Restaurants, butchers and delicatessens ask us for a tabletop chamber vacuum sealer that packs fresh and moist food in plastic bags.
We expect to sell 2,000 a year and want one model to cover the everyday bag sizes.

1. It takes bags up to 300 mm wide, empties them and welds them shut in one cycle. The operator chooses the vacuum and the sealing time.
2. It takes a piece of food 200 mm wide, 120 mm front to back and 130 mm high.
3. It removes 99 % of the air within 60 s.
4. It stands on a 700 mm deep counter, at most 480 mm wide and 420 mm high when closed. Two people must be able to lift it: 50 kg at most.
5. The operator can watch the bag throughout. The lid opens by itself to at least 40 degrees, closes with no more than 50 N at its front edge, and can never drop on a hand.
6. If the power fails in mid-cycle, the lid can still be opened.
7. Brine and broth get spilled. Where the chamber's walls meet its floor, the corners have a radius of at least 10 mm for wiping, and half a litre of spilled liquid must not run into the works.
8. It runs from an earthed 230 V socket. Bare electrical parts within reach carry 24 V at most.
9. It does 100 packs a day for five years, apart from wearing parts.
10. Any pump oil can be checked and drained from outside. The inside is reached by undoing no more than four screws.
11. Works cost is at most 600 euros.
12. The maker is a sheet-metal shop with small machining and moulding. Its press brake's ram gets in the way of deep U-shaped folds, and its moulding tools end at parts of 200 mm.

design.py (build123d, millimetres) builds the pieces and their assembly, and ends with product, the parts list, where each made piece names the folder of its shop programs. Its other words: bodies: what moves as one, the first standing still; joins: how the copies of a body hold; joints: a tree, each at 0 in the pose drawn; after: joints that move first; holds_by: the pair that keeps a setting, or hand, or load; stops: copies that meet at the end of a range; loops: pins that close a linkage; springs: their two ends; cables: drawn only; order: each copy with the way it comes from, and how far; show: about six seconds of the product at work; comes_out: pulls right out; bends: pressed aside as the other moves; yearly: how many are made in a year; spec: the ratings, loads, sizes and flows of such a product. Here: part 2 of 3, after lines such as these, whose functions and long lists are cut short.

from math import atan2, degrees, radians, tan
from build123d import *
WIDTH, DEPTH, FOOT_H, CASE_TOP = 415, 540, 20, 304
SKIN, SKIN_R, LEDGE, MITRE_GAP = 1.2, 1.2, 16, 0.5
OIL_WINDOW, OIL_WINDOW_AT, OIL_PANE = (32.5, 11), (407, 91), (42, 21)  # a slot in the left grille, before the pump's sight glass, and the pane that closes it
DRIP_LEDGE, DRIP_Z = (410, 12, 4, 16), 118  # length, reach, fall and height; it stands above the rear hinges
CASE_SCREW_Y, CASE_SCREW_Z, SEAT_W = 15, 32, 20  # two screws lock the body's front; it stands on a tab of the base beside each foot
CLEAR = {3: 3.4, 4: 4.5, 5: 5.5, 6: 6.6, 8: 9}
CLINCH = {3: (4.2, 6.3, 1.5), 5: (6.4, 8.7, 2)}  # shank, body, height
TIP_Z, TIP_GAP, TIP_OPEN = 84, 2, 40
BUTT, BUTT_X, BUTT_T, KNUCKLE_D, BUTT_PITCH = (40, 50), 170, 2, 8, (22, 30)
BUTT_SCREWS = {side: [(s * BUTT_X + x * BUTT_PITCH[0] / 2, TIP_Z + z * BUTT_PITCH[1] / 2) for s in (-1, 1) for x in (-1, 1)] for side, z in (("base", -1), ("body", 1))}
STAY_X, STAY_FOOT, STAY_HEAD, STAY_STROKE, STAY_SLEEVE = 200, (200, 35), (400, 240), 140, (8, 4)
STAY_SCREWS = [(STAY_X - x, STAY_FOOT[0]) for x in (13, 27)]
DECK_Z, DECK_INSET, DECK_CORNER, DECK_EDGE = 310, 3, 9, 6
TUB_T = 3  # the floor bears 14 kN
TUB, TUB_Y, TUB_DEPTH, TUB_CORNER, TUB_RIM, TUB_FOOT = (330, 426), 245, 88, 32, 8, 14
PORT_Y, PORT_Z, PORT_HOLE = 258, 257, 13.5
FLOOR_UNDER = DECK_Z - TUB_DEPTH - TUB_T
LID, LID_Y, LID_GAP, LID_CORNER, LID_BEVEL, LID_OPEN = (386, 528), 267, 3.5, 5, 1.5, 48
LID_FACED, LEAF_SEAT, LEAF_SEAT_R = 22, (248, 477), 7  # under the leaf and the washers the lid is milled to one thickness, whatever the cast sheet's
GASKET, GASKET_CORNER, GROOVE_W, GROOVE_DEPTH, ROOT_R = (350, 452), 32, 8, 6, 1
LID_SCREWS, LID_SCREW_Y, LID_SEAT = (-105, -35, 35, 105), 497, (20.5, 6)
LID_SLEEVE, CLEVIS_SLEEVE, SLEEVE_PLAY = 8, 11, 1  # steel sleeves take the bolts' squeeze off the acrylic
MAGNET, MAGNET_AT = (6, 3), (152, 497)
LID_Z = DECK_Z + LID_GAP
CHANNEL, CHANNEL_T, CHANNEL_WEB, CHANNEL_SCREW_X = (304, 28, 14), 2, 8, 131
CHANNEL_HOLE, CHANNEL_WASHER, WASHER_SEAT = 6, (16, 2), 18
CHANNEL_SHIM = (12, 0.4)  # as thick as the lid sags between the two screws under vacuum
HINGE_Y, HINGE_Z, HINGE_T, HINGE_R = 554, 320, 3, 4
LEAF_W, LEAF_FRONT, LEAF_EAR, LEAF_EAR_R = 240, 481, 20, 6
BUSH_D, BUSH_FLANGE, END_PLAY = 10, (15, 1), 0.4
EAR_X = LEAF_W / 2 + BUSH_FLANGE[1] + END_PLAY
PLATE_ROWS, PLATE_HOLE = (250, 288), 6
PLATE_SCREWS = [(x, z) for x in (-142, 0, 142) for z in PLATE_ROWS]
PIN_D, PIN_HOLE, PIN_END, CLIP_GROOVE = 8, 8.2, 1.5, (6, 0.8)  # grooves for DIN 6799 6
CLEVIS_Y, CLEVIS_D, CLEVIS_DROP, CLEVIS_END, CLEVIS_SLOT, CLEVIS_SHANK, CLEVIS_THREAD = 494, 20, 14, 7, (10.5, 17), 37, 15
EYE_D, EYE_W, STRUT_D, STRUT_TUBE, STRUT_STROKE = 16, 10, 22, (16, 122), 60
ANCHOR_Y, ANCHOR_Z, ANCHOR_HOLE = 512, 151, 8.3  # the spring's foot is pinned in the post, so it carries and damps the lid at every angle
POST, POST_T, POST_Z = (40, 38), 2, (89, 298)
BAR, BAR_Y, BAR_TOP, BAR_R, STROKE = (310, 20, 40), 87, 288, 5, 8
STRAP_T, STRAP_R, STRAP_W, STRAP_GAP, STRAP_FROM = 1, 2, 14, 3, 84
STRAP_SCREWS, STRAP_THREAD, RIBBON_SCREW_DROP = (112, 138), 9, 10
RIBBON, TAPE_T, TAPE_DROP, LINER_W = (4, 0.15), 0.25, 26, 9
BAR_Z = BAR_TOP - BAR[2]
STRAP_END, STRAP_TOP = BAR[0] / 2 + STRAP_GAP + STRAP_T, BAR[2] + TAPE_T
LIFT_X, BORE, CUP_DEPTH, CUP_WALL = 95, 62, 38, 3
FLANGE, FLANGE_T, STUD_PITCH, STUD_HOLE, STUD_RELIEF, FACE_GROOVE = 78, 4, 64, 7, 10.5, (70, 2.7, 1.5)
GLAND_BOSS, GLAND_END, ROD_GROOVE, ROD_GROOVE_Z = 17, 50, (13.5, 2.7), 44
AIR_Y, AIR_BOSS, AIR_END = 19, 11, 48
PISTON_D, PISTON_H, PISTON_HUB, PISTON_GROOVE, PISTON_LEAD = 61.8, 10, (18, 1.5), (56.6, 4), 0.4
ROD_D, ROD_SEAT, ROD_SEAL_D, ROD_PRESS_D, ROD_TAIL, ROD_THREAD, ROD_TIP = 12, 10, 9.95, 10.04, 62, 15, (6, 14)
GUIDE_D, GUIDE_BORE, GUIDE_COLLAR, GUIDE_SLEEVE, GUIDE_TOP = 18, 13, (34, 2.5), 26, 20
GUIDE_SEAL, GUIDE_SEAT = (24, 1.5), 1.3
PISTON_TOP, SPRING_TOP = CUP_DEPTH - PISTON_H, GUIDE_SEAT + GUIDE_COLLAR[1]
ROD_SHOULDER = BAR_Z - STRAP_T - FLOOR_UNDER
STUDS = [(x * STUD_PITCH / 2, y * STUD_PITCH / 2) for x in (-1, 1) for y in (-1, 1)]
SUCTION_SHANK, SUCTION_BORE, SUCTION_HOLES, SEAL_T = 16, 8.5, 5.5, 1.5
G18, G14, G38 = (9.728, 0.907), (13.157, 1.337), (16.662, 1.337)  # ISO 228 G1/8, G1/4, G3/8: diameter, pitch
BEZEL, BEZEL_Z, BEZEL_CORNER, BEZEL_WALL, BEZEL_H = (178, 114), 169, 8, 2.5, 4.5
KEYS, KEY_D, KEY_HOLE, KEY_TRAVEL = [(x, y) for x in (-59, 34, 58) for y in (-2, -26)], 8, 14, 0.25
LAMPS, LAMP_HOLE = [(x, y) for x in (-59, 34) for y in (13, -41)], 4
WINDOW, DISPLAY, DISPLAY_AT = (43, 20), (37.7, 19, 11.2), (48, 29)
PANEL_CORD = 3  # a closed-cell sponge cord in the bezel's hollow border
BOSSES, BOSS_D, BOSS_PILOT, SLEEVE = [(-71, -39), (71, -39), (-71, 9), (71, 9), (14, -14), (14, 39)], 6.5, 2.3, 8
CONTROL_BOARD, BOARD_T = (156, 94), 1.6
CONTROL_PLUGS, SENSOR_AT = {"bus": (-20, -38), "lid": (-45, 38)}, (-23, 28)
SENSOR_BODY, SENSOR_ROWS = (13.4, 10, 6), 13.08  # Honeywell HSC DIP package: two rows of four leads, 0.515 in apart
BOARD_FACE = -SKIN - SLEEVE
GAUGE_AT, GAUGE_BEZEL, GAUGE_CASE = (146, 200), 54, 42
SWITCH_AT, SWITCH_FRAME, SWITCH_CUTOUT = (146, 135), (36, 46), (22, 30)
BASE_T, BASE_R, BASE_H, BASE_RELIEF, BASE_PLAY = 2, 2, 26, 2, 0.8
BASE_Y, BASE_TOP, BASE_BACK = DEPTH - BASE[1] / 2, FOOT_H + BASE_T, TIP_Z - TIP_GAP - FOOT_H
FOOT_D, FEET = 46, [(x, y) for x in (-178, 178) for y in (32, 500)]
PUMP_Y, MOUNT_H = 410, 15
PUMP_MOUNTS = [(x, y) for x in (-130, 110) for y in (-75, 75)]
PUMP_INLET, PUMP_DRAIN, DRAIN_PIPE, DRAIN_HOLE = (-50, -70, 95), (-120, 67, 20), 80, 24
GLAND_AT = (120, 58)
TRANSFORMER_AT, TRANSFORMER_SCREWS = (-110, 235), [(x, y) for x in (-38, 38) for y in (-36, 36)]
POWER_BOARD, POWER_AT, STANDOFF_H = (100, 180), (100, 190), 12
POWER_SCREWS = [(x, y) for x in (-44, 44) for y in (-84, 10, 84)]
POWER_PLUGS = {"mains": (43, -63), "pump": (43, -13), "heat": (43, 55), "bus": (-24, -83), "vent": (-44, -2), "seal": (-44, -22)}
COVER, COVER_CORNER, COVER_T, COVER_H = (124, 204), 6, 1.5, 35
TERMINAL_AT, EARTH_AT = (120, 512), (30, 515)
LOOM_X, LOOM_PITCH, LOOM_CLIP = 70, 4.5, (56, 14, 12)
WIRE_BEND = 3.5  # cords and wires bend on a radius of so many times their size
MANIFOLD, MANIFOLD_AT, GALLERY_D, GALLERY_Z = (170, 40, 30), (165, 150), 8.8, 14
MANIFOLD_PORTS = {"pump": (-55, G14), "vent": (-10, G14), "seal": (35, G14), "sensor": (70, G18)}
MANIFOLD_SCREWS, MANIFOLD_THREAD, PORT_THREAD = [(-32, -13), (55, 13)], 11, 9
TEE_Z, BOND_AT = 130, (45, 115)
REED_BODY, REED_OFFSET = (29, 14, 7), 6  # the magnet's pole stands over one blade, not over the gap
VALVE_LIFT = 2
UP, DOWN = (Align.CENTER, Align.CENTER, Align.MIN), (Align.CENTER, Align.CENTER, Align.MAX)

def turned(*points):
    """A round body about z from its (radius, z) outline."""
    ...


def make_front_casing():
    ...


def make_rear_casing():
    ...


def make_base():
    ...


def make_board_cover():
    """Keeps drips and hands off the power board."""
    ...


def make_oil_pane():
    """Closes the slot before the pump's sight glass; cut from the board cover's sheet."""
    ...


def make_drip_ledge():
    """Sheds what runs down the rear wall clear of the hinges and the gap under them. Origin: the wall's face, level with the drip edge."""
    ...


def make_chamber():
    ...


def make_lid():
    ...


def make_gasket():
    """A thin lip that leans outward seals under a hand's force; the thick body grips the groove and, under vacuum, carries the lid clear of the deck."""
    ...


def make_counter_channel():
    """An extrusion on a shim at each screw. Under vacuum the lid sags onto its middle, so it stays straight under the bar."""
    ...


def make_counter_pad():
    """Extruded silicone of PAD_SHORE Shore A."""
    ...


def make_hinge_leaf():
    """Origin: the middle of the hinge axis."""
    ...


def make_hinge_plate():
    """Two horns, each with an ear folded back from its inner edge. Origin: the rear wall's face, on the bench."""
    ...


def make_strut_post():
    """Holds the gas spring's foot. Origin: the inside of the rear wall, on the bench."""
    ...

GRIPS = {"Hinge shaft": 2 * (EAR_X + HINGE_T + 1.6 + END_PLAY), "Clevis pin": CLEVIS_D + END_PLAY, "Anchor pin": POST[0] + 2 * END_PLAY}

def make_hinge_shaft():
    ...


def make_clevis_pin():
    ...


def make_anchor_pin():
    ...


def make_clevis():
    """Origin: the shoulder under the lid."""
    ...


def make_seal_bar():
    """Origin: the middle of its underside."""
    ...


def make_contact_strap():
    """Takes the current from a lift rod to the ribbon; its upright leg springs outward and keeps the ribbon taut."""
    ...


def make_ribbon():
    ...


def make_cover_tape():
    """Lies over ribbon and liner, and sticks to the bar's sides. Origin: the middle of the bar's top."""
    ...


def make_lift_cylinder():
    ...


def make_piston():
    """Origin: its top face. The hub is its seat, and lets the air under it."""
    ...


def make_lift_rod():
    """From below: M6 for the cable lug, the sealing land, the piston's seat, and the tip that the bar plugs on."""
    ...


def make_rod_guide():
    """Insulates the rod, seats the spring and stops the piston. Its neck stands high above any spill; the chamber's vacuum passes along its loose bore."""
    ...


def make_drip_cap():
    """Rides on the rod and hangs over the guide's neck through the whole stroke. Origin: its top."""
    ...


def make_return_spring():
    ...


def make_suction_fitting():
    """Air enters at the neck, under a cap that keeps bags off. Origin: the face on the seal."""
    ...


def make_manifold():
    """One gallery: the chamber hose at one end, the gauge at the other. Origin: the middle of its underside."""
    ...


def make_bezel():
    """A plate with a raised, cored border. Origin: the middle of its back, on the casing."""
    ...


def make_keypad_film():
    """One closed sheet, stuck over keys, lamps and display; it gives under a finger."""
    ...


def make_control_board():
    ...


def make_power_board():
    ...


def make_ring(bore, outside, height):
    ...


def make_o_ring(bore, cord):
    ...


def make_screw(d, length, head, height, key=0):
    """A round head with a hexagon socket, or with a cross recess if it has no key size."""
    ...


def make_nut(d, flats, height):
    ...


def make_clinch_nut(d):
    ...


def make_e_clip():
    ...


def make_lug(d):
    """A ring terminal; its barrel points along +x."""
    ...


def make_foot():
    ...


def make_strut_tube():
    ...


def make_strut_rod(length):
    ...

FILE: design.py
def make_butt_leaf(fixed):
    """The lower leaf with the outer knuckles and the pin, or the upper leaf with the middle knuckle. Origin: the middle of the pin."""
    (length, width), r, way = BUTT, KNUCKLE_D / 2, -1 if fixed else 1
    knuckles = [(s * 3 * length / 8, length / 4) for s in (-1, 1)] if fixed else [(0, length / 2 - 0.2)]
    with BuildPart() as leaf:
        with Locations((0, BUTT_T / 2 - r, way * (width / 2 + r + 0.5) / 2)):
            Box(length, BUTT_T, width / 2 - r - 0.5)
        for x, size in knuckles:
            with Locations((x, 0, 0)):
                Cylinder(r, size, rotation=(0, 90, 0))
            with Locations((x, BUTT_T / 2 - r, way * r)):
                Box(size, BUTT_T, 2 * r)
        Cylinder(2 if fixed else 2.05, length, rotation=(0, 90, 0), mode=Mode.ADD if fixed else Mode.SUBTRACT)
        with Locations(*[(s * BUTT_PITCH[0] / 2, 0, way * BUTT_PITCH[1] / 2) for s in (-1, 1)]):
            Cylinder(CLEAR[5] / 2 + 0.25, 2 * KNUCKLE_D, rotation=(90, 0, 0), mode=Mode.SUBTRACT)
    return leaf.part


def make_stay_eye():
    with BuildPart() as eye:
        Cylinder(8, 3.5, rotation=(0, 90, 0))
        Box(3.5, 12, 20, align=UP)
        Cylinder(STAY_SLEEVE[0] / 2 + 0.1, 3.5, rotation=(0, 90, 0), mode=Mode.SUBTRACT)
    return eye.part


def make_stay(length):
    """An eye at the origin and a flat sheath along +z."""
    with BuildPart() as stay:
        add(make_stay_eye())
        with Locations((-1, 0, 16)):
            Box(6.5, 17, length - 40, align=UP)
        with Locations((-1, 0, 22)):
            Box(3.2, 12.2, length, align=UP, mode=Mode.SUBTRACT)
    return stay.part


def make_stay_slide(length, crank):
    """Its eye is cranked outward, to the casing's wall."""
    with BuildPart() as slide:
        with Locations(Pos(crank, 0, length) * Rot(X=180)):
            add(make_stay_eye())
        with Locations((-1, 0, 24)):
            Box(3, 12, length - 40, align=UP)
        with Locations((crank / 2, 0, length - 18)):
            Box(crank, 12, 4)
    return slide.part


def make_stay_bracket():
    """An angle with a tapped foot; the stay is riveted to it. Origin: the middle of the stay's eye."""
    floor = BASE_TOP - STAY_FOOT[1]
    with BuildPart() as bracket:
        with BuildSketch(Plane.XZ):
            Polygon((-2, 8), (-6, 8), (-6, floor + 4), (-34, floor + 4), (-34, floor), (-2, floor), align=None)
        extrude(amount=8, both=True)
        with Locations(TO_X):
            add(turned((0, -2), (STAY_SLEEVE[0] / 2, -2), (STAY_SLEEVE[0] / 2, 2), (5.5, 2), (5.5, 3), (0, 3)))
        with Locations(*[(x - STAY_X, 0) for x, _ in STAY_SCREWS]):
            Hole(2.5)
    return bracket.part


def make_drain_pipe():
    """A G1/4 extension; its male thread points to -z."""
    with BuildPart() as pipe:
        add(turned((0, -8), (G14[0] / 2, -8), (G14[0] / 2, 0), (7.5, 0), (7.5, DRAIN_PIPE - 12), (0, DRAIN_PIPE - 12)))
        with Locations((0, 0, DRAIN_PIPE - 12)):
            add(make_nut(G14[0], 17, 12))
        Hole(4.5)
    return pipe.part


def make_drain_plug():
    with BuildPart() as plug:
        with BuildSketch():
            RegularPolygon(17 / 2, 6, major_radius=False)
        extrude(amount=6)
        Cylinder(G14[0] / 2, 8, align=DOWN)
    return plug.part


def make_pump():
    """Oil box at the left, pump stage, then motor and fan cowl. Origin: under the middle of its feet."""
    x, y, z = PUMP_INLET
    with BuildPart() as pump:
        with Locations((-120, 0, 4)):
            Box(100, 120, 124, align=UP)
        with Locations((-40, 0, 4)):
            Box(60, 104, 112, align=UP)
        fillet(pump.edges().filter_by(Axis.X).filter_by_position(Axis.Z, 100, 130), 10)
        with Locations(Pos(-10, 0, 62) * Rot(Y=90)):
            add(turned((0, 0), (56, 0), (56, 140), (59, 140), (59, 175), (49, 185), (0, 185)))
        with Locations(*[(mx, 0) for mx, my in PUMP_MOUNTS if my > 0]):
            Box(26, 172, 4, align=UP)
            Box(26, 70, 20, align=UP)
        with Locations((70, -58, 75)):
            Box(70, 30, 50)  # terminal box
        with Locations(Pos(x, y, z) * Rot(X=90)):
            Cylinder(14, 22, align=DOWN)
            Cylinder(G38[0] / 2, 12, align=DOWN, mode=Mode.SUBTRACT)
            Cylinder(6, 30, align=DOWN, mode=Mode.SUBTRACT)
        with Locations((-170, 0, 48)):
            Cylinder(13, 12, rotation=(0, 90, 0))  # sight glass
        with Locations((-120, -25, 128)):
            Cylinder(11, 10, align=UP)  # filler
        with Locations(Pos(PUMP_DRAIN) * Rot(X=-90)):
            Cylinder(9, 14, align=DOWN)
            Cylinder(G14[0] / 2, 10, align=DOWN, mode=Mode.SUBTRACT)
        with Locations(*PUMP_MOUNTS):
            Hole(3.5)
    return pump.part


def make_transformer():
    with BuildPart() as transformer:
        Box(96, 88, 2, align=UP)
        Box(96, 48, 82, align=UP)
        with Locations((0, 0, 42)):
            Box(62, 84, 50)
        with Locations((0, -33, 67), (0, 33, 67)):
            Box(50, 14, 14, align=UP)  # secondary and primary terminals
        with Locations(*TRANSFORMER_SCREWS):
            Hole(3)
    return transformer.part


def make_valve():
    """Port 1 is the thread below, port 2 the G1/8 at the side, port 3 the top of the coil."""
    with BuildPart() as valve:
        Box(28, 34, 24, align=UP)
        Cylinder(G14[0] / 2, 8, align=DOWN)
        with Locations((0, 0, 24)):
            Box(30, 36, 38, align=UP)
        with Locations((-5, 22, 45), (5, 22, 45)):
            Box(1, 8, 6)
        add(turned((0, -8), (2.5, -8), (2.5, 8), (6, 8), (6, 34), (1.5, 34), (1.5, 62), (0, 62)), mode=Mode.SUBTRACT)
        with Locations(Pos(0, -17, 12) * Rot(X=90)):
            Cylinder(G18[0] / 2, 8, align=DOWN, mode=Mode.SUBTRACT)
            Cylinder(2.5, 14, align=DOWN, mode=Mode.SUBTRACT)
    return valve.part


def make_valve_plunger():
    with BuildPart() as plunger:
        with Locations((0, 0, 34)):
            Cylinder(5.95, 26 - VALVE_LIFT, align=DOWN)
            Box(12, 9, 26, align=DOWN, mode=Mode.INTERSECT)
    return plunger.part


def make_vent_filter():
    return turned((3, -6), (G18[0] / 2, -6), (G18[0] / 2, 0), (6.5, 0), (6.5, 4), (5.5, 4), (4.5, 17), (2.5, 17))


FITTING_H, TUBE_IN = {6: 18, 12: 24}, {6: 13, 12: 17}


def make_push_fitting(thread, tube):
    """A straight push-in fitting, its thread toward -z."""
    bore, top = min(thread / 2 - 1.3, tube / 2 - 1), FITTING_H[tube]
    return turned((bore, -6), (thread / 2, -6), (thread / 2, 0), (max(thread, tube) / 2 + 2.5, 0), (max(thread, tube) / 2 + 2.5, top - 3), (tube / 2 + 2, top - 3), (tube / 2 + 2, top),
                  (tube / 2, top), (tube / 2, top - TUBE_IN[tube]), (bore, top - TUBE_IN[tube]))


def make_elbow():
    """Female G1/4 from z = 0 up, and a push-in leg along +x."""
    with BuildPart() as elbow:
        Cylinder(10, 26, align=UP)
        with Locations(Pos(0, 0, 16) * Rot(Y=90)):
            Cylinder(9, 30, align=UP)
            Cylinder(4.5, 30, align=UP, mode=Mode.SUBTRACT)
        with Locations(Pos(13, 0, 16) * Rot(Y=90)):
            Cylinder(6, 17, align=UP, mode=Mode.SUBTRACT)
        Cylinder(G14[0] / 2, 12, align=UP, mode=Mode.SUBTRACT)
        Cylinder(4.5, 21, align=UP, mode=Mode.SUBTRACT)
    return elbow.part


def make_tee():
    with BuildPart() as tee:
        legs = [Rot(Y=90), Rot(Y=-90), Rot(X=180)]
        with Locations(*legs):
            Cylinder(6, 21, align=UP)
        with Locations(*legs):
            add(turned((0, 0), (2, 0), (2, 8), (3, 8), (3, 21), (0, 21)), mode=Mode.SUBTRACT)
    return tee.part


def make_hose(outside, bore, radius, points):
    with BuildPart() as hose:
        with BuildLine() as run:
            FilletPolyline(*points, radius=radius)
        with BuildSketch(Plane(points[0], z_dir=Vector(points[1]) - Vector(points[0]))):
            Circle(outside / 2)
            Circle(bore / 2, mode=Mode.SUBTRACT)
        sweep(path=run.wire())
    return hose.part


def make_gauge():
    """Its case is threaded for a ring nut; a push-in socket is at its back."""
    r, case = GAUGE_BEZEL / 2, GAUGE_CASE / 2
    with BuildPart() as gauge:
        add(turned((0, -6), (19.5, -6), (19.5, 3), (21, 4.5), (r, 4.5), (r, 0), (case, 0), (case, -26), (7, -26), (7, -44), (3, -44), (3, -31), (2, -31), (2, -27), (0, -27)))
        fillet(gauge.edges().group_by(Axis.Z)[-1].sort_by(SortBy.RADIUS)[-1], 3.5)
    return gauge.part


def make_gauge_dial():
    with BuildPart() as dial:
        Cylinder(19.5, 5, align=UP)
        Hole(0.8)
        with BuildSketch(Plane.XY.offset(5)), PolarLocations(16, 21, -45, 270, endpoint=True):
            Rectangle(4, 0.6)
        extrude(amount=-0.3, mode=Mode.SUBTRACT)
    return dial.part


def make_gauge_needle():
    with BuildPart() as needle:
        with BuildSketch():
            Circle(2.5)
            Polygon((-7, -1.6), (16, -0.3), (16, 0.3), (-7, 1.6), align=None)
        extrude(amount=0.8)
        Cylinder(0.75, 4, align=DOWN)
    return needle.part


def make_switch():
    with BuildPart() as switch:
        for size, height in ((SWITCH_FRAME, 4), ((30, 37), 10)):
            with BuildSketch():
                RectangleRounded(*size, 5)
            extrude(amount=height, taper=6)
        Box(*SWITCH_CUTOUT, 24, align=DOWN)
        with BuildSketch(Plane.YZ):
            for s in (-1, 1):
                Polygon((s * 15, -SKIN), (s * 15.7, -SKIN), (s * 15, -7), align=None)  # snap barbs
        extrude(amount=4, both=True)
        with Locations((0, 0, -24)), GridLocations(11, 20, 2, 2):
            Box(0.8, 6.3, 9, align=DOWN)
        with Locations((0, 0, 4)):
            Box(19.4, 24, 6, align=UP, mode=Mode.SUBTRACT)
    return switch.part


def make_switch_rocker():
    with BuildPart() as rocker:
        with BuildSketch(Plane.YZ):
            Polygon((0, -4), (10.5, 0), (10.5, 4), (0, 4), (-10.5, 7), (-10.5, 0), align=None)
        extrude(amount=9.6, both=True)
    return rocker.part


def make_switch_boot():
    with BuildPart() as boot:
        with BuildSketch():
            RectangleRounded(26, 30, 4)
        extrude(amount=10)
        fillet(boot.edges().group_by(Axis.Z)[-1], 2.5)
        Box(21, 25, 8.5, align=UP, mode=Mode.SUBTRACT)
    return boot.part


def make_key_switch():
    with BuildPart() as switch:
        Box(6, 6, 3.6, align=UP)
        with Locations((0, 0, 1.6)):
            Cylinder(1.8, 2, align=UP, mode=Mode.SUBTRACT)
    return switch.part


def make_key_cap():
    top = BEZEL_WALL - BOARD_FACE
    return turned((0, 2), (1.75, 2), (1.75, top - 4), (KEY_D / 2, top - 4), (KEY_D / 2, top - 0.5), (KEY_D / 2 - 0.8, top), (0, top))


def make_display_mask():
    """The grey face of three seven-segment digits."""
    with BuildPart() as mask:
        with BuildSketch():
            Rectangle(*DISPLAY[:2])
            with GridLocations(12.7, 1, 3, 1):
                with GridLocations(1, 6.6, 1, 3):
                    Rectangle(5, 1.3, mode=Mode.SUBTRACT)
                with GridLocations(7.2, 6.6, 2, 2):
                    Rectangle(1.3, 5, mode=Mode.SUBTRACT)
        extrude(amount=0.3)
    return mask.part


def make_terminal_block():
    with BuildPart() as block:
        Box(52, 20, 3, align=UP)
        Box(36, 20, 18, align=UP)
        with Locations((-22, 0), (22, 0)):
            Hole(1.8)
    return block.part

def make_hinge_bush():
    bore, seat, (flange, thick) = PIN_D / 2 + 0.05, BUSH_D / 2 + 0.025, BUSH_FLANGE
    return turned((bore, -HINGE_T), (seat, -HINGE_T), (seat, 0), (flange / 2, 0), (flange / 2, thick), (bore, thick))


def make_weld_stud():
    return turned((0, 0), (3.25, 0), (3.25, 1), (2.5, 1), (2.5, 12), (0, 12))


def make_pump_mount():
    return turned((0, 14), (3, 14), (3, 0), (10, 0), (10, -MOUNT_H), (3, -MOUNT_H), (3, -MOUNT_H - 10), (0, -MOUNT_H - 10))


def make_pressure_sensor():
    with BuildPart() as sensor:
        Box(*SENSOR_BODY, align=UP)
        add(turned((0.8, 6), (2, 6), (2, 10.5), (2.45, 10.5), (1.6, 13.8), (0.8, 13.8)))
    return sensor.part


def make_lamp():
    return turned((0, 0), (2, 0), (2, 8), (1.5, 8), (1.5, 10.6), (0.7, 11.4), (0, 11.4))


def make_panel_cord():
    with BuildPart() as cord:
        with BuildSketch(mode=Mode.PRIVATE) as loop:
            RectangleRounded(BEZEL[0] - 2 * BEZEL_WALL - 3, BEZEL[1] - 2 * BEZEL_WALL - 3, BEZEL_CORNER - BEZEL_WALL - 1.5)
        with BuildSketch(Plane.XZ), Locations((BEZEL[0] / 2 - BEZEL_WALL - 1.5, 0)):
            Circle(PANEL_CORD / 2)
        sweep(path=loop.wire())
    return cord.part


def make_cover_post():
    with BuildPart() as post:
        add(make_nut(3, 5.5, COVER_H))
        Cylinder(1.5, COVER_H - 9, align=UP)
        Cylinder(1.5, 6, align=DOWN)
    return post.part


def make_loom_clip():
    length, width, height = LOOM_CLIP
    with BuildPart() as clip:
        Box(*LOOM_CLIP, align=UP)
        with Locations((0, 0, height / 2)):
            Box(length - 4, width, height - 4, mode=Mode.SUBTRACT)
    return clip.part


def make_gland():
    return turned((4, -8), (8, -8), (8, 0), (10.5, 0), (10.5, 19), (7.6, 25), (4, 25))


def make_plug():
    with BuildPart() as plug:
        Cylinder(18, 40, rotation=(90, 0, 0))
        with Locations((-9.5, 29), (9.5, 29)):
            Cylinder(2.4, 19, rotation=(90, 0, 0))
    return plug.part


# Places
TO_X, TO_LEFT, TO_FRONT, TO_REAR, FLIP = Rot(Y=90), Rot(Y=-90), Rot(X=90), Rot(X=-90), Rot(X=180)
SIDES = (Rot(Z=180), Rot(Z=0))
HINGE = Pos(0, HINGE_Y, HINGE_Z)
OPEN = HINGE * Rot(X=-LID_OPEN) * HINGE.inverse()
ON_LID = OPEN * Pos(0, 0, LID_Z)
EYE, ANCHOR = (ON_LID * Pos(0, CLEVIS_Y, -CLEVIS_DROP)).position, Vector(0, ANCHOR_Y, ANCHOR_Z)
STRUT = EYE - ANCHOR
STRUT_LEAN = Rot(X=degrees(atan2(-STRUT.Y, STRUT.Z)))
PINS = {"Hinge shaft": HINGE, "Clevis pin": Pos(EYE), "Anchor pin": Pos(ANCHOR)}
LIFTS = [Pos(s * LIFT_X, BAR_Y, FLOOR_UNDER) for s in (-1, 1)]
ON_BAR = Pos(0, BAR_Y, BAR_Z)
PANEL = Pos(0, 0, BEZEL_Z) * TO_FRONT
GAUGE = Pos(GAUGE_AT[0], 0, GAUGE_AT[1]) * TO_FRONT
SWITCH = Pos(SWITCH_AT[0], 0, SWITCH_AT[1]) * TO_FRONT
PUMP = Pos(0, PUMP_Y, BASE_TOP + MOUNT_H)
DRAIN = PUMP * Pos(PUMP_DRAIN) * TO_REAR
TIP = Pos(0, DEPTH + KNUCKLE_D / 2, TIP_Z)
STAY_STUD = Pos(WIDTH / 2 - SKIN, *STAY_HEAD) * TO_LEFT

STAY_EYES = [(STAY_STUD * Pos(0, 0, 1 + STAY_SLEEVE[1] / 2)).position, Vector(STAY_X, *STAY_FOOT)]
STAY = Vector(0, *STAY_HEAD) - Vector(0, *STAY_FOOT)
ON_STAY = Pos(STAY_EYES[1]) * Rot(X=degrees(atan2(-STAY.Y, STAY.Z)))
ON_MANIFOLD = Plane((SKIN - WIDTH / 2, *MANIFOLD_AT), x_dir=(0, -1, 0), z_dir=(1, 0, 0)).location
PORTS = {name: ON_MANIFOLD * Pos(x, 0, MANIFOLD[2]) * Rot(Z=180) for name, (x, _) in MANIFOLD_PORTS.items()}
PORTS |= {"chamber": ON_MANIFOLD * Pos(-MANIFOLD[0] / 2, 0, GALLERY_Z) * TO_LEFT, "gauge": ON_MANIFOLD * Pos(MANIFOLD[0] / 2, 0, GALLERY_Z) * TO_X,
          "lift": PORTS["seal"] * Pos(0, -17, 12) * TO_FRONT, "air": PORTS["vent"] * Pos(0, -17, 12) * TO_FRONT, "inlet": PUMP * Pos(PUMP_INLET) * TO_FRONT}
AIR_PORTS = [lift * Pos(0, AIR_Y, -AIR_END) * FLIP for lift in LIFTS]
ROD_ENDS = [lift * side * Pos(0, 0, -ROD_TAIL) * FLIP for lift, side in zip(LIFTS, SIDES[::-1])]
TEE = Pos(0, BAR_Y + AIR_Y, TEE_Z)
SUCTION = Pos(-TUB[0] / 2, PORT_Y, PORT_Z) * TO_X
ELBOW = Pos(-TUB[0] / 2 - TUB_T - SEAL_T, PORT_Y, PORT_Z) * TO_LEFT * Rot(Z=90)
POWER = Pos(*POWER_AT, FOOT_H + STANDOFF_H)
SENSOR = PANEL * Pos(*SENSOR_AT, BOARD_FACE - BOARD_T) * FLIP
TRANSFORMER = Pos(*TRANSFORMER_AT, BASE_TOP)
TERMINALS = Pos(*TERMINAL_AT, BASE_TOP)
REED = Pos(MAGNET_AT[0] + REED_OFFSET, MAGNET_AT[1], DECK_Z - TUB_T)
EARTHS = [Pos(*EARTH_AT, BASE_TOP), Pos(BOND_AT[0], DEPTH - SKIN, BOND_AT[1]) * TO_FRONT]
LOOM_CLIPS = [Pos(LOOM_X, 335, BASE_TOP), Pos(LOOM_X, 470, BASE_TOP), Pos(LOOM_X, 400, FLOOR_UNDER) * FLIP]
WELD_STUDS = [lift * Pos(at) * FLIP for lift in LIFTS for at in STUDS]
CASE_SCREWS = [Pos(s * WIDTH / 2, CASE_SCREW_Y, CASE_SCREW_Z) * Rot(Y=90 * s) for s in (-1, 1)]
BUTT_PLACES = [Pos(x, DEPTH, z) * TO_REAR for x, z in BUTT_SCREWS["base"] + BUTT_SCREWS["body"]]
PLATE_PLACES = [Pos(x, DEPTH, z) * TO_REAR for x, z in PLATE_SCREWS if x]
POST_PLACES = [Pos(0, DEPTH, z) * TO_REAR for z in PLATE_ROWS]
BASE_PLACES = [TRANSFORMER * Pos(at) for at in TRANSFORMER_SCREWS]
CLINCH_NUTS = [place * Pos(0, 0, -depth) * FLIP for places, depth in ((BASE_PLACES, BASE_T), (CASE_SCREWS, SKIN + BASE_PLAY + BASE_T), (BUTT_PLACES[:4], BASE_T),
                                                                     (BUTT_PLACES[4:] + PLATE_PLACES, SKIN), (POST_PLACES, SKIN + POST_T)) for place in places]
RIBBON_ENDS = [ON_BAR * side * Pos(STRAP_END, 0, STRAP_TOP - RIBBON_SCREW_DROP) * TO_X for side in SIDES]
LEAF_TOP = LID_FACED + HINGE_T
GLAND, PLUG = Pos(GLAND_AT[0], DEPTH, GLAND_AT[1]) * TO_REAR, Pos(-40, DEPTH + 32, 18) * Rot(Z=90)


def point(place, x=0, y=0, z=0):
    return (place * Pos(x, y, z)).position


def socket(place, tube):
    """Where a tube ends in a push-in fitting."""
    return point(place, z=FITTING_H[tube] - TUBE_IN[tube])


def elbow_run(start, end):
    """Up or down from the start, then level to the end."""
    return [start, Vector(start.X, start.Y, end.Z), end]


HOSES = {  # only the pump hose crosses from body to base; its loop opens as the body tips
    "Chamber hose": (12, 8, 45, [point(ELBOW, 13, 0, 16), point(ELBOW, 90, 0, 16), point(PORTS["chamber"], z=98), socket(PORTS["chamber"], 12)]),
    "Pump hose": (12, 8, 40, [socket(PORTS["pump"], 12), point(PORTS["pump"], z=216), point(PORTS["inlet"], 90, 0, 205), point(PORTS["inlet"], z=205), socket(PORTS["inlet"], 12)]),
    "Valve tube": (6, 4, 20, [socket(PORTS["lift"], 6), point(PORTS["lift"], z=48), point(TEE, z=-45), point(TEE, z=-8)]),
    "Lift tube": (6, 4, 22, elbow_run(socket(AIR_PORTS[1], 6) - TEE.position, Vector(8, 0, 0))),
    "Sensor tube": (6, 4, 16, [socket(PORTS["sensor"], 6), point(PORTS["sensor"], z=40), point(PORTS["sensor"], -35, 0, 40), point(SENSOR, 0, 44, 49), point(SENSOR, z=49), point(SENSOR, z=6)]),
    "Gauge tube": (6, 4, 16, [socket(PORTS["gauge"], 6), point(PORTS["gauge"], z=42), point(GAUGE, -40, -38, -38), point(GAUGE, 0, -36, -78), point(GAUGE, z=-78), point(GAUGE, z=-31)]),
}


def wire(colour, d, **runs):
    """A wire laid through the points of each body in turn, with an arc at each corner."""
    bodies, run = zip(*[(body, Vector(p)) for body, points in runs.items() for p in points])
    ways = [(b - a).normalized() for a, b in zip(run, run[1:])]
    through = [(bodies[0], run[0], ways[0])]
    for body, corner, before, after in zip(bodies[1:], run[1:], ways, ways[1:]):
        half = radians(before.get_angle(after) / 2)
        reach, inward = WIRE_BEND * d * tan(half), (after - before).normalized()
        through += [(body, corner - before * reach, before), (body, corner + inward * reach * tan(half / 2), (before + after).normalized()), (body, corner + after * reach, after)]
    through += [(bodies[-1], run[-1], ways[-1])]
    return {"d": d, "finish": f"{colour} plastic", "through": [[body, list(p), list(way)] for body, p, way in through]}


def loom(colour, d, lane, start, end, clipped=True, **last):
    """A wire that runs back through the base's clips, bows round the body's hinge, and comes forward under the tub."""
    x = LOOM_X + lane * LOOM_PITCH
    base = [(x, 320, BASE_TOP + 6), (x, 485, BASE_TOP + 6), (x, 515, 55)] if clipped else []
    body = [(x, 510, 130), (x, 470, 195), (x, 415, FLOOR_UNDER - 6), (x, 385, FLOOR_UNDER - 6), (x, 310, 170), (x, 185, 167)]
    return wire(colour, d, frame=[*start, *base], body=[*body, *end], **last)


def power_pin(plug, offset=0, lift=0):
    x, y = POWER_PLUGS[plug]
    return point(POWER, x, y + offset, BOARD_T + lift)


def control_pin(plug, back=0):
    return point(PANEL, *CONTROL_PLUGS[plug], BOARD_FACE - BOARD_T - back)


def copies(name, count, first=1):
    return [f"{name}-{n}" for n in range(first, first + count)]


def every(count, *names):
    return [copy for name in names for copy in copies(name, count)]


def put(way, travel, *names):
    return {"put": [n for item in names for n in ([item] if isinstance(item, str) else item)], "from": list(way), "travel": travel}


def thread(size, male, start, end, at=(0, 0)):
    return {"male": male, "d": size[0], "pitch": size[1], "from": [*at, start], "to": [*at, end]}


if __name__ == "__main__":
    m5_screw, m3_screw, clip = make_screw(5, 10, 9.5, 2.75, 3), make_screw(3, 8, 5.6, 2.4), make_e_clip()
    m4_nut, m6_nut, clinch_nut = make_nut(4, 7, 3.2), make_nut(6, 10, 7), make_clinch_nut(5)
    m5_washer, m6_washer, cylinder = make_ring(5.3, 10, 1), make_ring(6.4, 12, 1.6), make_lift_cylinder()
    terminal_nut = make_nut(6, 10, 5.2)
    assembly = Compound(children=[
        Pos(0, BASE_Y, FOOT_H) * make_base(),  # Base-1
        Pos() * make_front_casing(),  # Front casing-1
        Pos() * make_rear_casing(),  # Rear casing-1
        Pos(0, TUB_Y, DECK_Z) * make_chamber(),  # Chamber-1
        Pos(SKIN - WIDTH / 2, *OIL_WINDOW_AT) * TO_X * make_oil_pane(),  # Oil pane-1
        Pos(0, DEPTH, DRIP_Z) * make_drip_ledge(),  # Drip ledge-1
        *[TIP * Pos(s * BUTT_X, 0) * make_butt_leaf(fixed=True) for s in (-1, 1)],  # Body hinge
        *[TIP * Pos(s * BUTT_X, 0) * make_butt_leaf(fixed=False) for s in (-1, 1)],  # Body hinge leaf
        ON_STAY * make_stay(STAY.length),  # Stay-1
        ON_STAY * make_stay_slide(STAY.length, STAY_EYES[0].X - STAY_X),  # Stay slide-1
        Pos(STAY_EYES[1]) * make_stay_bracket(),  # Stay bracket-1
        STAY_STUD * Pos(0, 0, 1) * make_ring(5.2, *STAY_SLEEVE),  # Stay sleeve-1
        *[Pos(at) * make_foot() for at in FEET],  # Foot
        *[Pos(*at, BASE_TOP) * make_nut(8, 13, 9) for at in FEET],  # Foot nut
        *[place * clinch_nut for place in CLINCH_NUTS],  # Clinch nut
        *[place * make_ring(5.3, 16, 2) for place in CASE_SCREWS],  # Casing washer
        *[place * Pos(0, 0, 2) * m5_screw for place in CASE_SCREWS],  # M5 screw with thread lock
        *[place * Pos(0, 0, BUTT_T) * m5_screw for place in BUTT_PLACES],  # M5 screw with thread lock
        *[place * Pos(0, 0, HINGE_T + 1) * m5_screw for place in PLATE_PLACES + POST_PLACES],  # M5 screw with thread lock
        *[ON_MANIFOLD * Pos(*at, -SKIN) * FLIP * m5_screw for at in MANIFOLD_SCREWS],  # M5 screw with thread lock
        *[place * Pos(0, 0, 2) * m5_screw for place in BASE_PLACES],  # M5 screw with thread lock
        *[Pos(*at, FOOT_H) * FLIP * m5_screw for at in STAY_SCREWS],  # M5 screw with thread lock
        ON_LID * Pos(0, LID_Y) * make_lid(),  # Lid-1
        ON_LID * Pos(0, TUB_Y, GROOVE_DEPTH) * make_gasket(),  # Gasket-1
        ON_LID * Pos(MAGNET_AT) * Cylinder(MAGNET[0] / 2, MAGNET[1], align=UP),  # Magnet-1
        *[ON_LID * Pos(s * CHANNEL_SCREW_X, BAR_Y) * FLIP * make_ring(4.1, *CHANNEL_SHIM) for s in (-1, 1)],  # Channel shim
        ON_LID * Pos(0, BAR_Y, -CHANNEL_SHIM[1]) * make_counter_channel(),  # Counter channel-1
        ON_LID * Pos(0, BAR_Y, -CHANNEL_SHIM[1] - CHANNEL_WEB) * make_counter_pad(),  # Counter pad-1
        *[ON_LID * Pos(s * CHANNEL_SCREW_X, BAR_Y, LID_FACED) * make_ring(4.1, *CHANNEL_WASHER) for s in (-1, 1)],  # Sealing washer
        *[ON_LID * Pos(s * CHANNEL_SCREW_X, BAR_Y, LID_FACED + CHANNEL_WASHER[1]) * make_screw(4, 30, 7.6, 2.2, 2.5) for s in (-1, 1)],  # Channel screw
        OPEN * HINGE * make_hinge_leaf(),  # Hinge leaf-1
        *[ON_LID * Pos(x, LID_SCREW_Y, LID_SEAT[1]) * make_ring(6.2, LID_SLEEVE, LID_FACED - LID_SEAT[1]) for x in LID_SCREWS],  # Lid sleeve
        ON_LID * Pos(0, CLEVIS_Y) * make_ring(8.2, CLEVIS_SLEEVE, LID_FACED),  # Clevis sleeve-1
        *[ON_LID * Pos(x, LID_SCREW_Y, LID_SEAT[1]) * FLIP * make_ring(6.4, 18, 1.6) for x in LID_SCREWS],  # Lid washer
        *[ON_LID * Pos(x, LID_SCREW_Y, LID_SEAT[1] - 1.6) * FLIP * make_screw(6, 30, 10.5, 3.3, 4) for x in LID_SCREWS],  # Lid screw
        *[ON_LID * Pos(x, LID_SCREW_Y, LEAF_TOP) * m6_nut for x in LID_SCREWS],  # Lid nut
        ON_LID * Pos(0, CLEVIS_Y) * make_clevis(),  # Clevis-1
        ON_LID * Pos(0, CLEVIS_Y, LEAF_TOP) * make_nut(8, 13, 9),  # Clevis nut-1
        *[HINGE * side * TO_X * Pos(0, 0, LEAF_W / 2) * make_hinge_bush() for side in SIDES],  # Hinge bush
        Pos(0, DEPTH) * make_hinge_plate(),  # Hinge plate-1
        Pos(0, DEPTH - SKIN) * make_strut_post(),  # Strut post-1
        HINGE * TO_X * make_hinge_shaft(),  # Hinge shaft-1
        *[HINGE * side * TO_X * Pos(0, 0, EAR_X + HINGE_T) * make_ring(8.4, 16, 1.6) for side in SIDES],  # Shaft washer
        Pos(EYE) * TO_X * make_clevis_pin(),  # Clevis pin-1
        Pos(ANCHOR) * TO_X * make_anchor_pin(),  # Anchor pin-1
        *[place * Rot(Y=90 * s) * Pos(0, 0, GRIPS[name] / 2 + 0.05) * Rot(Z=90 - 90 * s + 90 * s * (name == "Clevis pin")) * clip for name, place in PINS.items() for s in (-1, 1)],  # E-clip
        *[Pos(ANCHOR) * side * TO_X * Pos(0, 0, EYE_W / 2 + 0.5) * make_ring(8.3, 13, 12) for side in SIDES],  # Anchor spacer
        Pos(EYE) * STRUT_LEAN * FLIP * make_strut_tube(),  # Gas spring-1
        Pos(ANCHOR) * STRUT_LEAN * make_strut_rod(STRUT.length),  # Gas spring rod-1
        ON_BAR * make_seal_bar(),  # Seal bar-1
        *[ON_BAR * side * make_contact_strap() for side in SIDES],  # Contact strap
        *[ON_BAR * side * Pos(x, 0, -STRAP_T) * FLIP * m3_screw for side in SIDES for x in STRAP_SCREWS],  # M3 screw
        *[place * Pos(0, 0, -STRAP_T) * FLIP * make_clinch_nut(3) for place in RIBBON_ENDS],  # Ribbon clinch nut
        *[place * Pos(0, 0, RIBBON[1]) * make_ring(3.2, 7, 0.5) for place in RIBBON_ENDS],  # Ribbon washer

        *[place * Pos(0, 0, RIBBON[1] + 0.5) * make_screw(3, 4, 5.6, 2.4) for place in RIBBON_ENDS],  # Ribbon screw
        Pos(0, BAR_Y, BAR_TOP) * Box(BAR[0], LINER_W, TAPE_T, align=UP),  # Liner tape-1
        Pos(0, BAR_Y, BAR_TOP + TAPE_T) * make_ribbon(),  # Heating ribbon-1
        Pos(0, BAR_Y, BAR_TOP) * make_cover_tape(),  # Cover tape-1
        *[lift * cylinder for lift in LIFTS],  # Lift cylinder
        *[lift * Pos(0, 0, -PISTON_TOP) * make_piston() for lift in LIFTS],  # Piston
        *[lift * make_lift_rod() for lift in LIFTS],  # Lift rod
        *[lift * make_rod_guide() for lift in LIFTS],  # Rod guide
        *[lift * Pos(0, 0, -(GUIDE_SEAT + GUIDE_SEAL[1]) / 2) * make_ring(GUIDE_D, *GUIDE_SEAL) for lift in LIFTS],  # Guide seal
        *[lift * Pos(0, 0, ROD_SHOULDER - 0.5) * make_drip_cap() for lift in LIFTS],  # Drip cap
        *[lift * Pos(0, 0, -PISTON_TOP) * make_return_spring() for lift in LIFTS],  # Return spring
        *[lift * Pos(0, 0, -PISTON_TOP - (PISTON_H - PISTON_HUB[1]) / 2) * make_o_ring(56.3, 3) for lift in LIFTS],  # Piston seal
        *[lift * Pos(0, 0, -ROD_GROOVE_Z) * make_o_ring(9.7, 2) for lift in LIFTS],  # Rod seal
        *[lift * Pos(0, 0, -FACE_GROOVE[2] / 2) * make_o_ring(FACE_GROOVE[0] - 2, 2) for lift in LIFTS],  # Flange seal
        *[end * Pos(0, 0, 5.2) * make_lug(6) for end in ROD_ENDS],  # Rod lug
        *[end * Pos(0, 0, 6.2) * make_ring(6.4, 12, 0.5) for end in ROD_ENDS],  # Terminal washer
        *[end * Pos(0, 0, z) * terminal_nut for z in (0, 6.7) for end in ROD_ENDS],  # Terminal nut
        *[place * make_weld_stud() for place in WELD_STUDS + [STAY_STUD]],  # Weld stud
        *[place * Pos(0, 0, HINGE_T) * m5_washer for place in PLATE_PLACES + POST_PLACES],  # M5 washer
        *[place * Pos(0, 0, FLANGE_T) * m5_washer for place in WELD_STUDS],  # M5 washer
        STAY_STUD * Pos(0, 0, 1 + STAY_SLEEVE[1]) * m5_washer,  # M5 washer-15
        *[place * Pos(0, 0, FLANGE_T + 1) * make_nut(5, 8, 6) for place in WELD_STUDS],  # M5 nut
        STAY_STUD * Pos(0, 0, 2 + STAY_SLEEVE[1]) * make_nut(5, 8, 6),  # M5 nut-9
        REED * Box(*REED_BODY, align=DOWN),  # Reed switch-1
        *[SUCTION * Pos(0, 0, z) * make_ring(13.3, 20.6, SEAL_T) for z in (0, -TUB_T - SEAL_T)],  # Bonded seal

        SUCTION * Pos(0, 0, SEAL_T) * make_suction_fitting(),  # Suction fitting-1
        ELBOW * make_elbow(),  # Elbow-1
        PUMP * make_pump(),  # Vacuum pump-1
        *[PUMP * Pos(at) * make_pump_mount() for at in PUMP_MOUNTS],  # Pump mount
        *[PUMP * Pos(*at, -MOUNT_H - BASE_T) * FLIP * m6_nut for at in PUMP_MOUNTS],  # M6 nut
        *[PUMP * Pos(*at, 4) * m6_washer for at in PUMP_MOUNTS],  # M6 washer
        *[PUMP * Pos(*at, 5.6) * m6_nut for at in PUMP_MOUNTS],  # M6 nut
        DRAIN * make_drain_pipe(),  # Drain pipe-1
        DRAIN * Pos(0, 0, DRAIN_PIPE) * make_drain_plug(),  # Drain plug-1
        ON_MANIFOLD * make_manifold(),  # Manifold-1
        *[PORTS[name] * make_valve() for name in ("vent", "seal")],  # Solenoid valve
        *[PORTS[name] * make_valve_plunger() for name in ("vent", "seal")],  # Valve plunger
        PORTS["air"] * make_vent_filter(),  # Vent filter-1
        *[PORTS[name] * make_push_fitting(G14[0], 12) for name in ("chamber", "pump")],  # Hose fitting
        PORTS["inlet"] * make_push_fitting(G38[0], 12),  # Inlet fitting-1
        *[PORTS[name] * make_push_fitting(G18[0], 6) for name in ("gauge", "sensor", "lift")],  # Tube fitting
        *[place * make_push_fitting(5, 6) for place in AIR_PORTS],  # Cylinder fitting
        TEE * make_tee(),  # Tee-1
        Pos() * make_hose(*HOSES["Chamber hose"]),  # Chamber hose-1
        Pos() * make_hose(*HOSES["Pump hose"]),  # Pump hose-1
        Pos() * make_hose(*HOSES["Valve tube"]),  # Valve tube-1
        *[TEE * side * make_hose(*HOSES["Lift tube"]) for side in SIDES],  # Lift tube
        Pos() * make_hose(*HOSES["Sensor tube"]),  # Sensor tube-1
        Pos() * make_hose(*HOSES["Gauge tube"]),  # Gauge tube-1
        TRANSFORMER * make_transformer(),  # Transformer-1
        POWER * make_power_board(),  # Power board-1
        SENSOR * make_pressure_sensor(),  # Pressure sensor-1
        *[POWER * Pos(*at, -STANDOFF_H) * make_ring(3, CLINCH[3][0], STANDOFF_H) for at in POWER_SCREWS],  # Standoff
        *[POWER * Pos(*at, BOARD_T) * make_cover_post() for at in POWER_SCREWS],  # Cover post
        POWER * Pos(0, 0, BOARD_T + COVER_H) * make_board_cover(),  # Board cover-1
        *[POWER * Pos(*at, BOARD_T + COVER_H + COVER_T) * m3_screw for at in POWER_SCREWS],  # M3 screw
        *[place * make_loom_clip() for place in LOOM_CLIPS],  # Loom clip
        TERMINALS * make_terminal_block(),  # Terminal block-1
        *[TERMINALS * Pos(x, 0, -BASE_T) * FLIP * make_clinch_nut(3) for x in (-22, 22)],  # Small clinch nut
        *[TERMINALS * Pos(x, 0, 3) * m3_screw for x in (-22, 22)],  # M3 screw
        *[place * Pos(0, 0, -t) * Cylinder(2, 12, align=UP) for place, t in zip(EARTHS, (BASE_T, SKIN))],  # Earth stud
        *[place * Rot(Z=180 * (n == 0)) * make_lug(4) for n, place in enumerate(EARTHS)],  # Earth lug
        *[place * Pos(0, 0, 1) * m4_nut for place in EARTHS],  # M4 nut
        GLAND * make_gland(),  # Cable gland-1
        GLAND * Pos(0, 0, -BASE_T) * FLIP * make_nut(16, 22, 5),  # Gland nut-1
        PLUG * make_plug(),  # Mains plug-1
        PANEL * make_bezel(),  # Bezel-1
        PANEL * Pos(0, 0, (BEZEL_H - BEZEL_WALL) / 2) * make_panel_cord(),  # Bezel seal-1
        PANEL * Pos(0, 0, BEZEL_WALL) * make_keypad_film(),  # Keypad film-1
        PANEL * Pos(0, 0, BOARD_FACE - BOARD_T) * make_control_board(),  # Control board-1
        *[PANEL * Pos(*at, BOARD_FACE) * make_ring(7, 11, SLEEVE) for at in BOSSES],  # Board spacer
        *[PANEL * Pos(*at, BOARD_FACE - BOARD_T) * FLIP * make_screw(2.9, 9.5, 5.5, 2.4) for at in BOSSES],  # Board screw
        *[PANEL * Pos(*at, BOARD_FACE) * make_key_switch() for at in KEYS],  # Key switch
        *[PANEL * Pos(*at, BOARD_FACE) * make_key_cap() for at in KEYS],  # Key
        *[PANEL * Pos(*at, BOARD_FACE) * make_lamp() for at in LAMPS],  # Lamp
        PANEL * Pos(*DISPLAY_AT, BOARD_FACE) * Box(*DISPLAY, align=UP),  # Display-1
        PANEL * Pos(*DISPLAY_AT, BOARD_FACE + DISPLAY[2]) * make_display_mask(),  # Display face-1
        GAUGE * make_gauge(),  # Gauge-1
        GAUGE * Pos(0, 0, -6) * make_gauge_dial(),  # Gauge dial-1
        GAUGE * Pos(0, 0, -0.5) * Rot(Z=-45) * make_gauge_needle(),  # Gauge needle-1
        GAUGE * Pos(0, 0, 1.5) * Cylinder(19.5, 1.5, align=UP),  # Gauge glass-1
        GAUGE * Pos(0, 0, -SKIN) * FLIP * make_ring(GAUGE_CASE, 52, 7),  # Gauge ring-1
        SWITCH * make_switch(),  # Mains switch-1
        SWITCH * Pos(0, 0, 9) * make_switch_rocker(),  # Switch rocker-1
        SWITCH * Pos(0, 0, 10) * make_switch_boot(),  # Switch boot-1
    ])

STAINLESS, X, Y, Z = "stainless steel 304", Vector(1, 0, 0), Vector(0, 1, 0), Vector(0, 0, 1)
LID_UP = point(OPEN, z=1) - point(OPEN)
MADE = {
    "Base": (STAINLESS, "stainless steel"), "Front casing": (STAINLESS, "stainless steel"), "Rear casing": (STAINLESS, "stainless steel"),
    "Chamber": (STAINLESS, "stainless steel"), "Drip ledge": (STAINLESS, "stainless steel"), "Oil pane": ("PC V0", "clear"), "Board cover": ("PC V0", "clear"), "Lid": ("acrylic", "clear"),
    "Counter channel": ("aluminium 6063-T6", "aluminium"), "Counter pad": ("silicone", "#a8321e rubber"),
    "Hinge leaf": (STAINLESS, "stainless steel"), "Hinge plate": (STAINLESS, "stainless steel"), "Strut post": (STAINLESS, "stainless steel"),
    "Clevis": ("stainless steel 303", "stainless steel"), **{name: ("stainless steel 303", "stainless steel") for name in GRIPS},
    "Seal bar": ("phenolic laminate", "#3a2418 plastic"), "Contact strap": ("phosphor bronze", "nickel"),
    "Lift cylinder": ("acetal (POM)", "black plastic"), "Piston": ("aluminium 6061-T6", "aluminium"), "Lift rod": ("brass C360", "nickel"),
    "Rod guide": ("acetal (POM)", "white plastic"), "Drip cap": ("acetal (POM)", "white plastic"),
    "Return spring": (STAINLESS, "stainless steel"), "Suction fitting": ("stainless steel 303", "stainless steel"),
    "Manifold": ("aluminium 6061-T6", "aluminium"), "Bezel": ("ABS V0", "black plastic"), "Keypad film": ("PET", "clear"),
    "Control board": ("FR4", "green plastic"), "Power board": ("FR4", "green plastic"),
}
EXTRAS = {"Keypad film": {"flexible": True}, "Clevis": {"threads": [thread((8, 1.25), True, CLEVIS_SHANK - CLEVIS_THREAD, CLEVIS_SHANK)]}, "Lift rod": {"threads": [thread((6, 1), True, -ROD_TAIL, -ROD_TAIL - ROD_THREAD)]}}
LOCKED = "M5 screw with thread lock"  # a pre-applied patch: the pump shakes these short screws
STANDARD = {
    "Foot nut": "ISO7040 M8", LOCKED: "ISO7380 M5x10", "Channel screw": "ISO7380 M4x30",
    "M6 washer": "ISO7089 M6", "Shaft washer": "ISO7089 M8", "Lid screw": "ISO7380 M6x30", "Lid nut": "ISO7040 M6", "Clevis nut": "ISO7040 M8",
    "E-clip": "DIN6799 6", "M3 screw": "ISO7045 M3x8", "Ribbon washer": "ISO7089 M3", "Ribbon screw": "ISO7045 M3x4", "M6 nut": "ISO7040 M6",
    "M5 washer": "ISO7089 M5", "M5 nut": "ISO7040 M5", "M4 nut": "ISO4032 M4", "Board screw": "TAPPING 2.9x9.5",
    "Terminal nut": "ISO4032 M6", "Terminal washer": "DIN137 M6",
}
# Clinch parts of the hardened grade for stainless sheet: 40 HRC or more, in annealed 304 of 88 HRB at most
CLINCHED = {"Clinch nut": "CLINCH M5", "Small clinch nut": "CLINCH M3", "Standoff": f"STANDOFF M3x{STANDOFF_H}", "Earth stud": "STUD M4x12"}
GAUGE_UNIT, SWITCH_UNIT = "panel vacuum gauge 40 mm, -1 to 0 bar, 6 mm push-in", "two-pole rocker switch 250 V 16 A with splash boot, 22 x 30 cut-out"
STRUT_UNIT, VALVE_UNIT = "gas spring 10/22, 400 N, 200 mm between eyes, damped as it extends", "solenoid valve 3/2 normally open, 12 V 5 W, 5 mm seat, for vacuum"
KEY_UNIT, DISPLAY_UNIT = "tact switch 6 x 6 with round cap", "three-digit LED display 14 mm, 8 thick, soldered on a 3.5 mm spacer"
BUTT_UNIT, STAY_UNIT = "stainless butt hinge 40 x 50 x 2", "telescopic lid stay with foot bracket, self-locking, 286 to 426 mm"


def unit(name, material, finish, grams, *threads, **more):
    return {"bought": name, "material": material, "finish": finish, "grams": grams, **({"threads": list(threads)} if threads else {}), **more}


UNITS = {
    "Foot": unit("rubber machine foot 46 x 20 with M8 stud", "rubber", "black rubber", 35, thread((8, 1.25), True, FOOT_H, FOOT_H + 12)),
    "Casing washer": unit("black polyamide washer 5.3 x 16 x 2", "PA6", "black plastic", 0.4),
    "Gasket": unit("extruded silicone lip profile for an 8 mm groove, 1.55 m from the reel, ends bonded", "silicone", "black rubber", 120),
    "Magnet": {"bought": "MAGNET 6x3"},
    "Body hinge": unit(BUTT_UNIT, STAINLESS, "stainless steel", 22), "Body hinge leaf": unit(BUTT_UNIT, STAINLESS, "stainless steel", 18),
    "Stay": unit(STAY_UNIT, "mild steel S235", "zinc steel", 110), "Stay slide": unit(STAY_UNIT, "mild steel S235", "zinc steel", 75),
    "Stay bracket": unit(STAY_UNIT, "mild steel S235", "zinc steel", 25, *[thread((5, 0.8), False, BASE_TOP - STAY_FOOT[1], BASE_TOP - STAY_FOOT[1] + 4, (x - STAY_X, 0)) for x, _ in STAY_SCREWS]),
    "Stay sleeve": unit("stainless spacer 5.2 x 8 x 4", STAINLESS, "stainless steel", 1),
    "Sealing washer": unit("sealing washer 4.1 x 16 x 2, stainless with bonded EPDM", STAINLESS, "stainless steel", 2),
    "Channel shim": unit("stainless shim washer 4.1 x 12 x 0.4", STAINLESS, "stainless steel", 0.3),
    "Lid washer": unit("large washer ISO 7093 M6", STAINLESS, "stainless steel", 3),
    "Lid sleeve": unit("stainless spacer 6.2 x 8 x 16", STAINLESS, "stainless steel", 3), "Clevis sleeve": unit("stainless spacer 8.2 x 11 x 22", STAINLESS, "stainless steel", 7),
    "Hinge bush": unit("flanged polymer plain bearing 8 x 10 x 4", "acetal (POM)", "black plastic", 0.4),
    "Anchor spacer": unit("polyamide spacer 8.3 x 13 x 12", "PA6", "black plastic", 1.5),
    "Gas spring": unit(STRUT_UNIT, "mild steel S235", "black paint", 130), "Gas spring rod": unit(STRUT_UNIT, "steel C45", "chrome", 70),
    "Heating ribbon": unit("nickel-chromium sealing ribbon 4 x 0.15 with end tabs, 15 V 380 W impulse", STAINLESS, "steel", 2, flexible=True),
    **{name: unit("PTFE glass tape 0.25 with high-temperature silicone adhesive, 260 C", "glass fabric", "#8a5a32 plastic", grams, flexible=True) for name, grams in (("Liner tape", 1.5), ("Cover tape", 11))},
    "Piston seal": unit("O-ring 56 x 3 NBR, fitted with food-grade silicone grease", "rubber NBR", "black rubber", 1.4), "Rod seal": unit("O-ring 9.5 x 2 NBR, greased", "rubber NBR", "black rubber", 0.2),
    "Guide seal": unit("flat silicone seal 18 x 24 x 1.5, 40 Shore A", "silicone", "white rubber", 0.4),
    "Flange seal": unit("O-ring 68 x 2 NBR", "rubber NBR", "black rubber", 0.8), "Bonded seal": unit("bonded seal G1/4, stainless and NBR", STAINLESS, "stainless steel", 2),
    "Rod lug": unit("ring terminal M6, 4 mm2", "copper", "tin", 2), "Earth lug": unit("toothed ring terminal M4", "copper", "tin", 1),
    "Weld stud": unit("weld stud ISO 13918 PT M5x12", STAINLESS, "stainless steel", 2, thread((5, 0.8), True, 1.5, 12)),
    "Reed switch": unit("self-adhesive reed sensor 29 x 14 x 7, normally open, 100 V 0.5 A", "PA6-GF30", "black plastic", 6),
    "Elbow": unit("push-in elbow, G1/4 female to 12 mm", "brass CW617N", "nickel", 45, thread(G14, False, 0, 12)),
    "Vacuum pump": unit("oil rotary vane vacuum pump 8 m3/h, 2 mbar, with check valve and mist filter, motor 230 V 350 W with thermal cut-out", "aluminium A380", "dark grey paint", 9500,
                        {"male": False, "d": G38[0], "pitch": G38[1], "from": list(PUMP_INLET), "to": list(Vector(PUMP_INLET) + Y * 12)},
                        {"male": False, "d": G14[0], "pitch": G14[1], "from": list(PUMP_DRAIN), "to": list(Vector(PUMP_DRAIN) - Y * 10)}),
    "Drain pipe": unit("extension G1/4 x 80, with seal", "brass CW617N", "nickel", 85, thread(G14, True, 0, -8), thread(G14, False, DRAIN_PIPE, DRAIN_PIPE - 12)),
    "Drain plug": unit("hexagon plug G1/4, with seal", "brass CW617N", "nickel", 20, thread(G14, True, 0, -8)),
    "Vent filter": unit("sintered bronze filter-silencer G1/8", "sintered bronze", "brass", 8, thread(G18, True, 0, -6)),
    "Pump mount": unit("rubber bobbin mount 20 x 15, M6 studs", "rubber NR", "black rubber", 16, thread((6, 1), True, 0, 14), thread((6, 1), True, -MOUNT_H, -MOUNT_H - 10)),
    "Solenoid valve": unit(VALVE_UNIT, "brass CW617N", "brass", 230, thread(G14, True, 0, -8), {"male": False, "d": G18[0], "pitch": G18[1], "from": [0, -17, 12], "to": [0, -9, 12]}),
    "Valve plunger": unit(VALVE_UNIT, "stainless steel 430", "stainless steel", 15),
    "Hose fitting": unit("push-in fitting G1/4 to 12 mm", "brass CW617N", "nickel", 25, thread(G14, True, 0, -6)),

    "Inlet fitting": unit("push-in fitting G3/8 to 12 mm", "brass CW617N", "nickel", 30, thread(G38, True, 0, -6)),
    "Tube fitting": unit("push-in fitting G1/8 to 6 mm", "brass CW617N", "nickel", 10, thread(G18, True, 0, -6)),
    "Cylinder fitting": unit("push-in fitting M5 to 6 mm", "brass CW617N", "nickel", 6, thread((5, 0.8), True, 0, -6)),
    "Tee": unit("push-in tee 6 mm", "PBT-GF30", "black plastic", 8),
    **{name: {"bought": f"polyurethane tube {outside} x {bore}", "material": "TPU", "finish": "#3a78c2 plastic", "flexible": True} for name, (outside, bore, *_) in HOSES.items()},
    "Transformer": unit("safety isolating transformer 230 V to 15 V, 400 VA short-time, with thermal fuse", "mild steel S235", "dark grey paint", 3200),
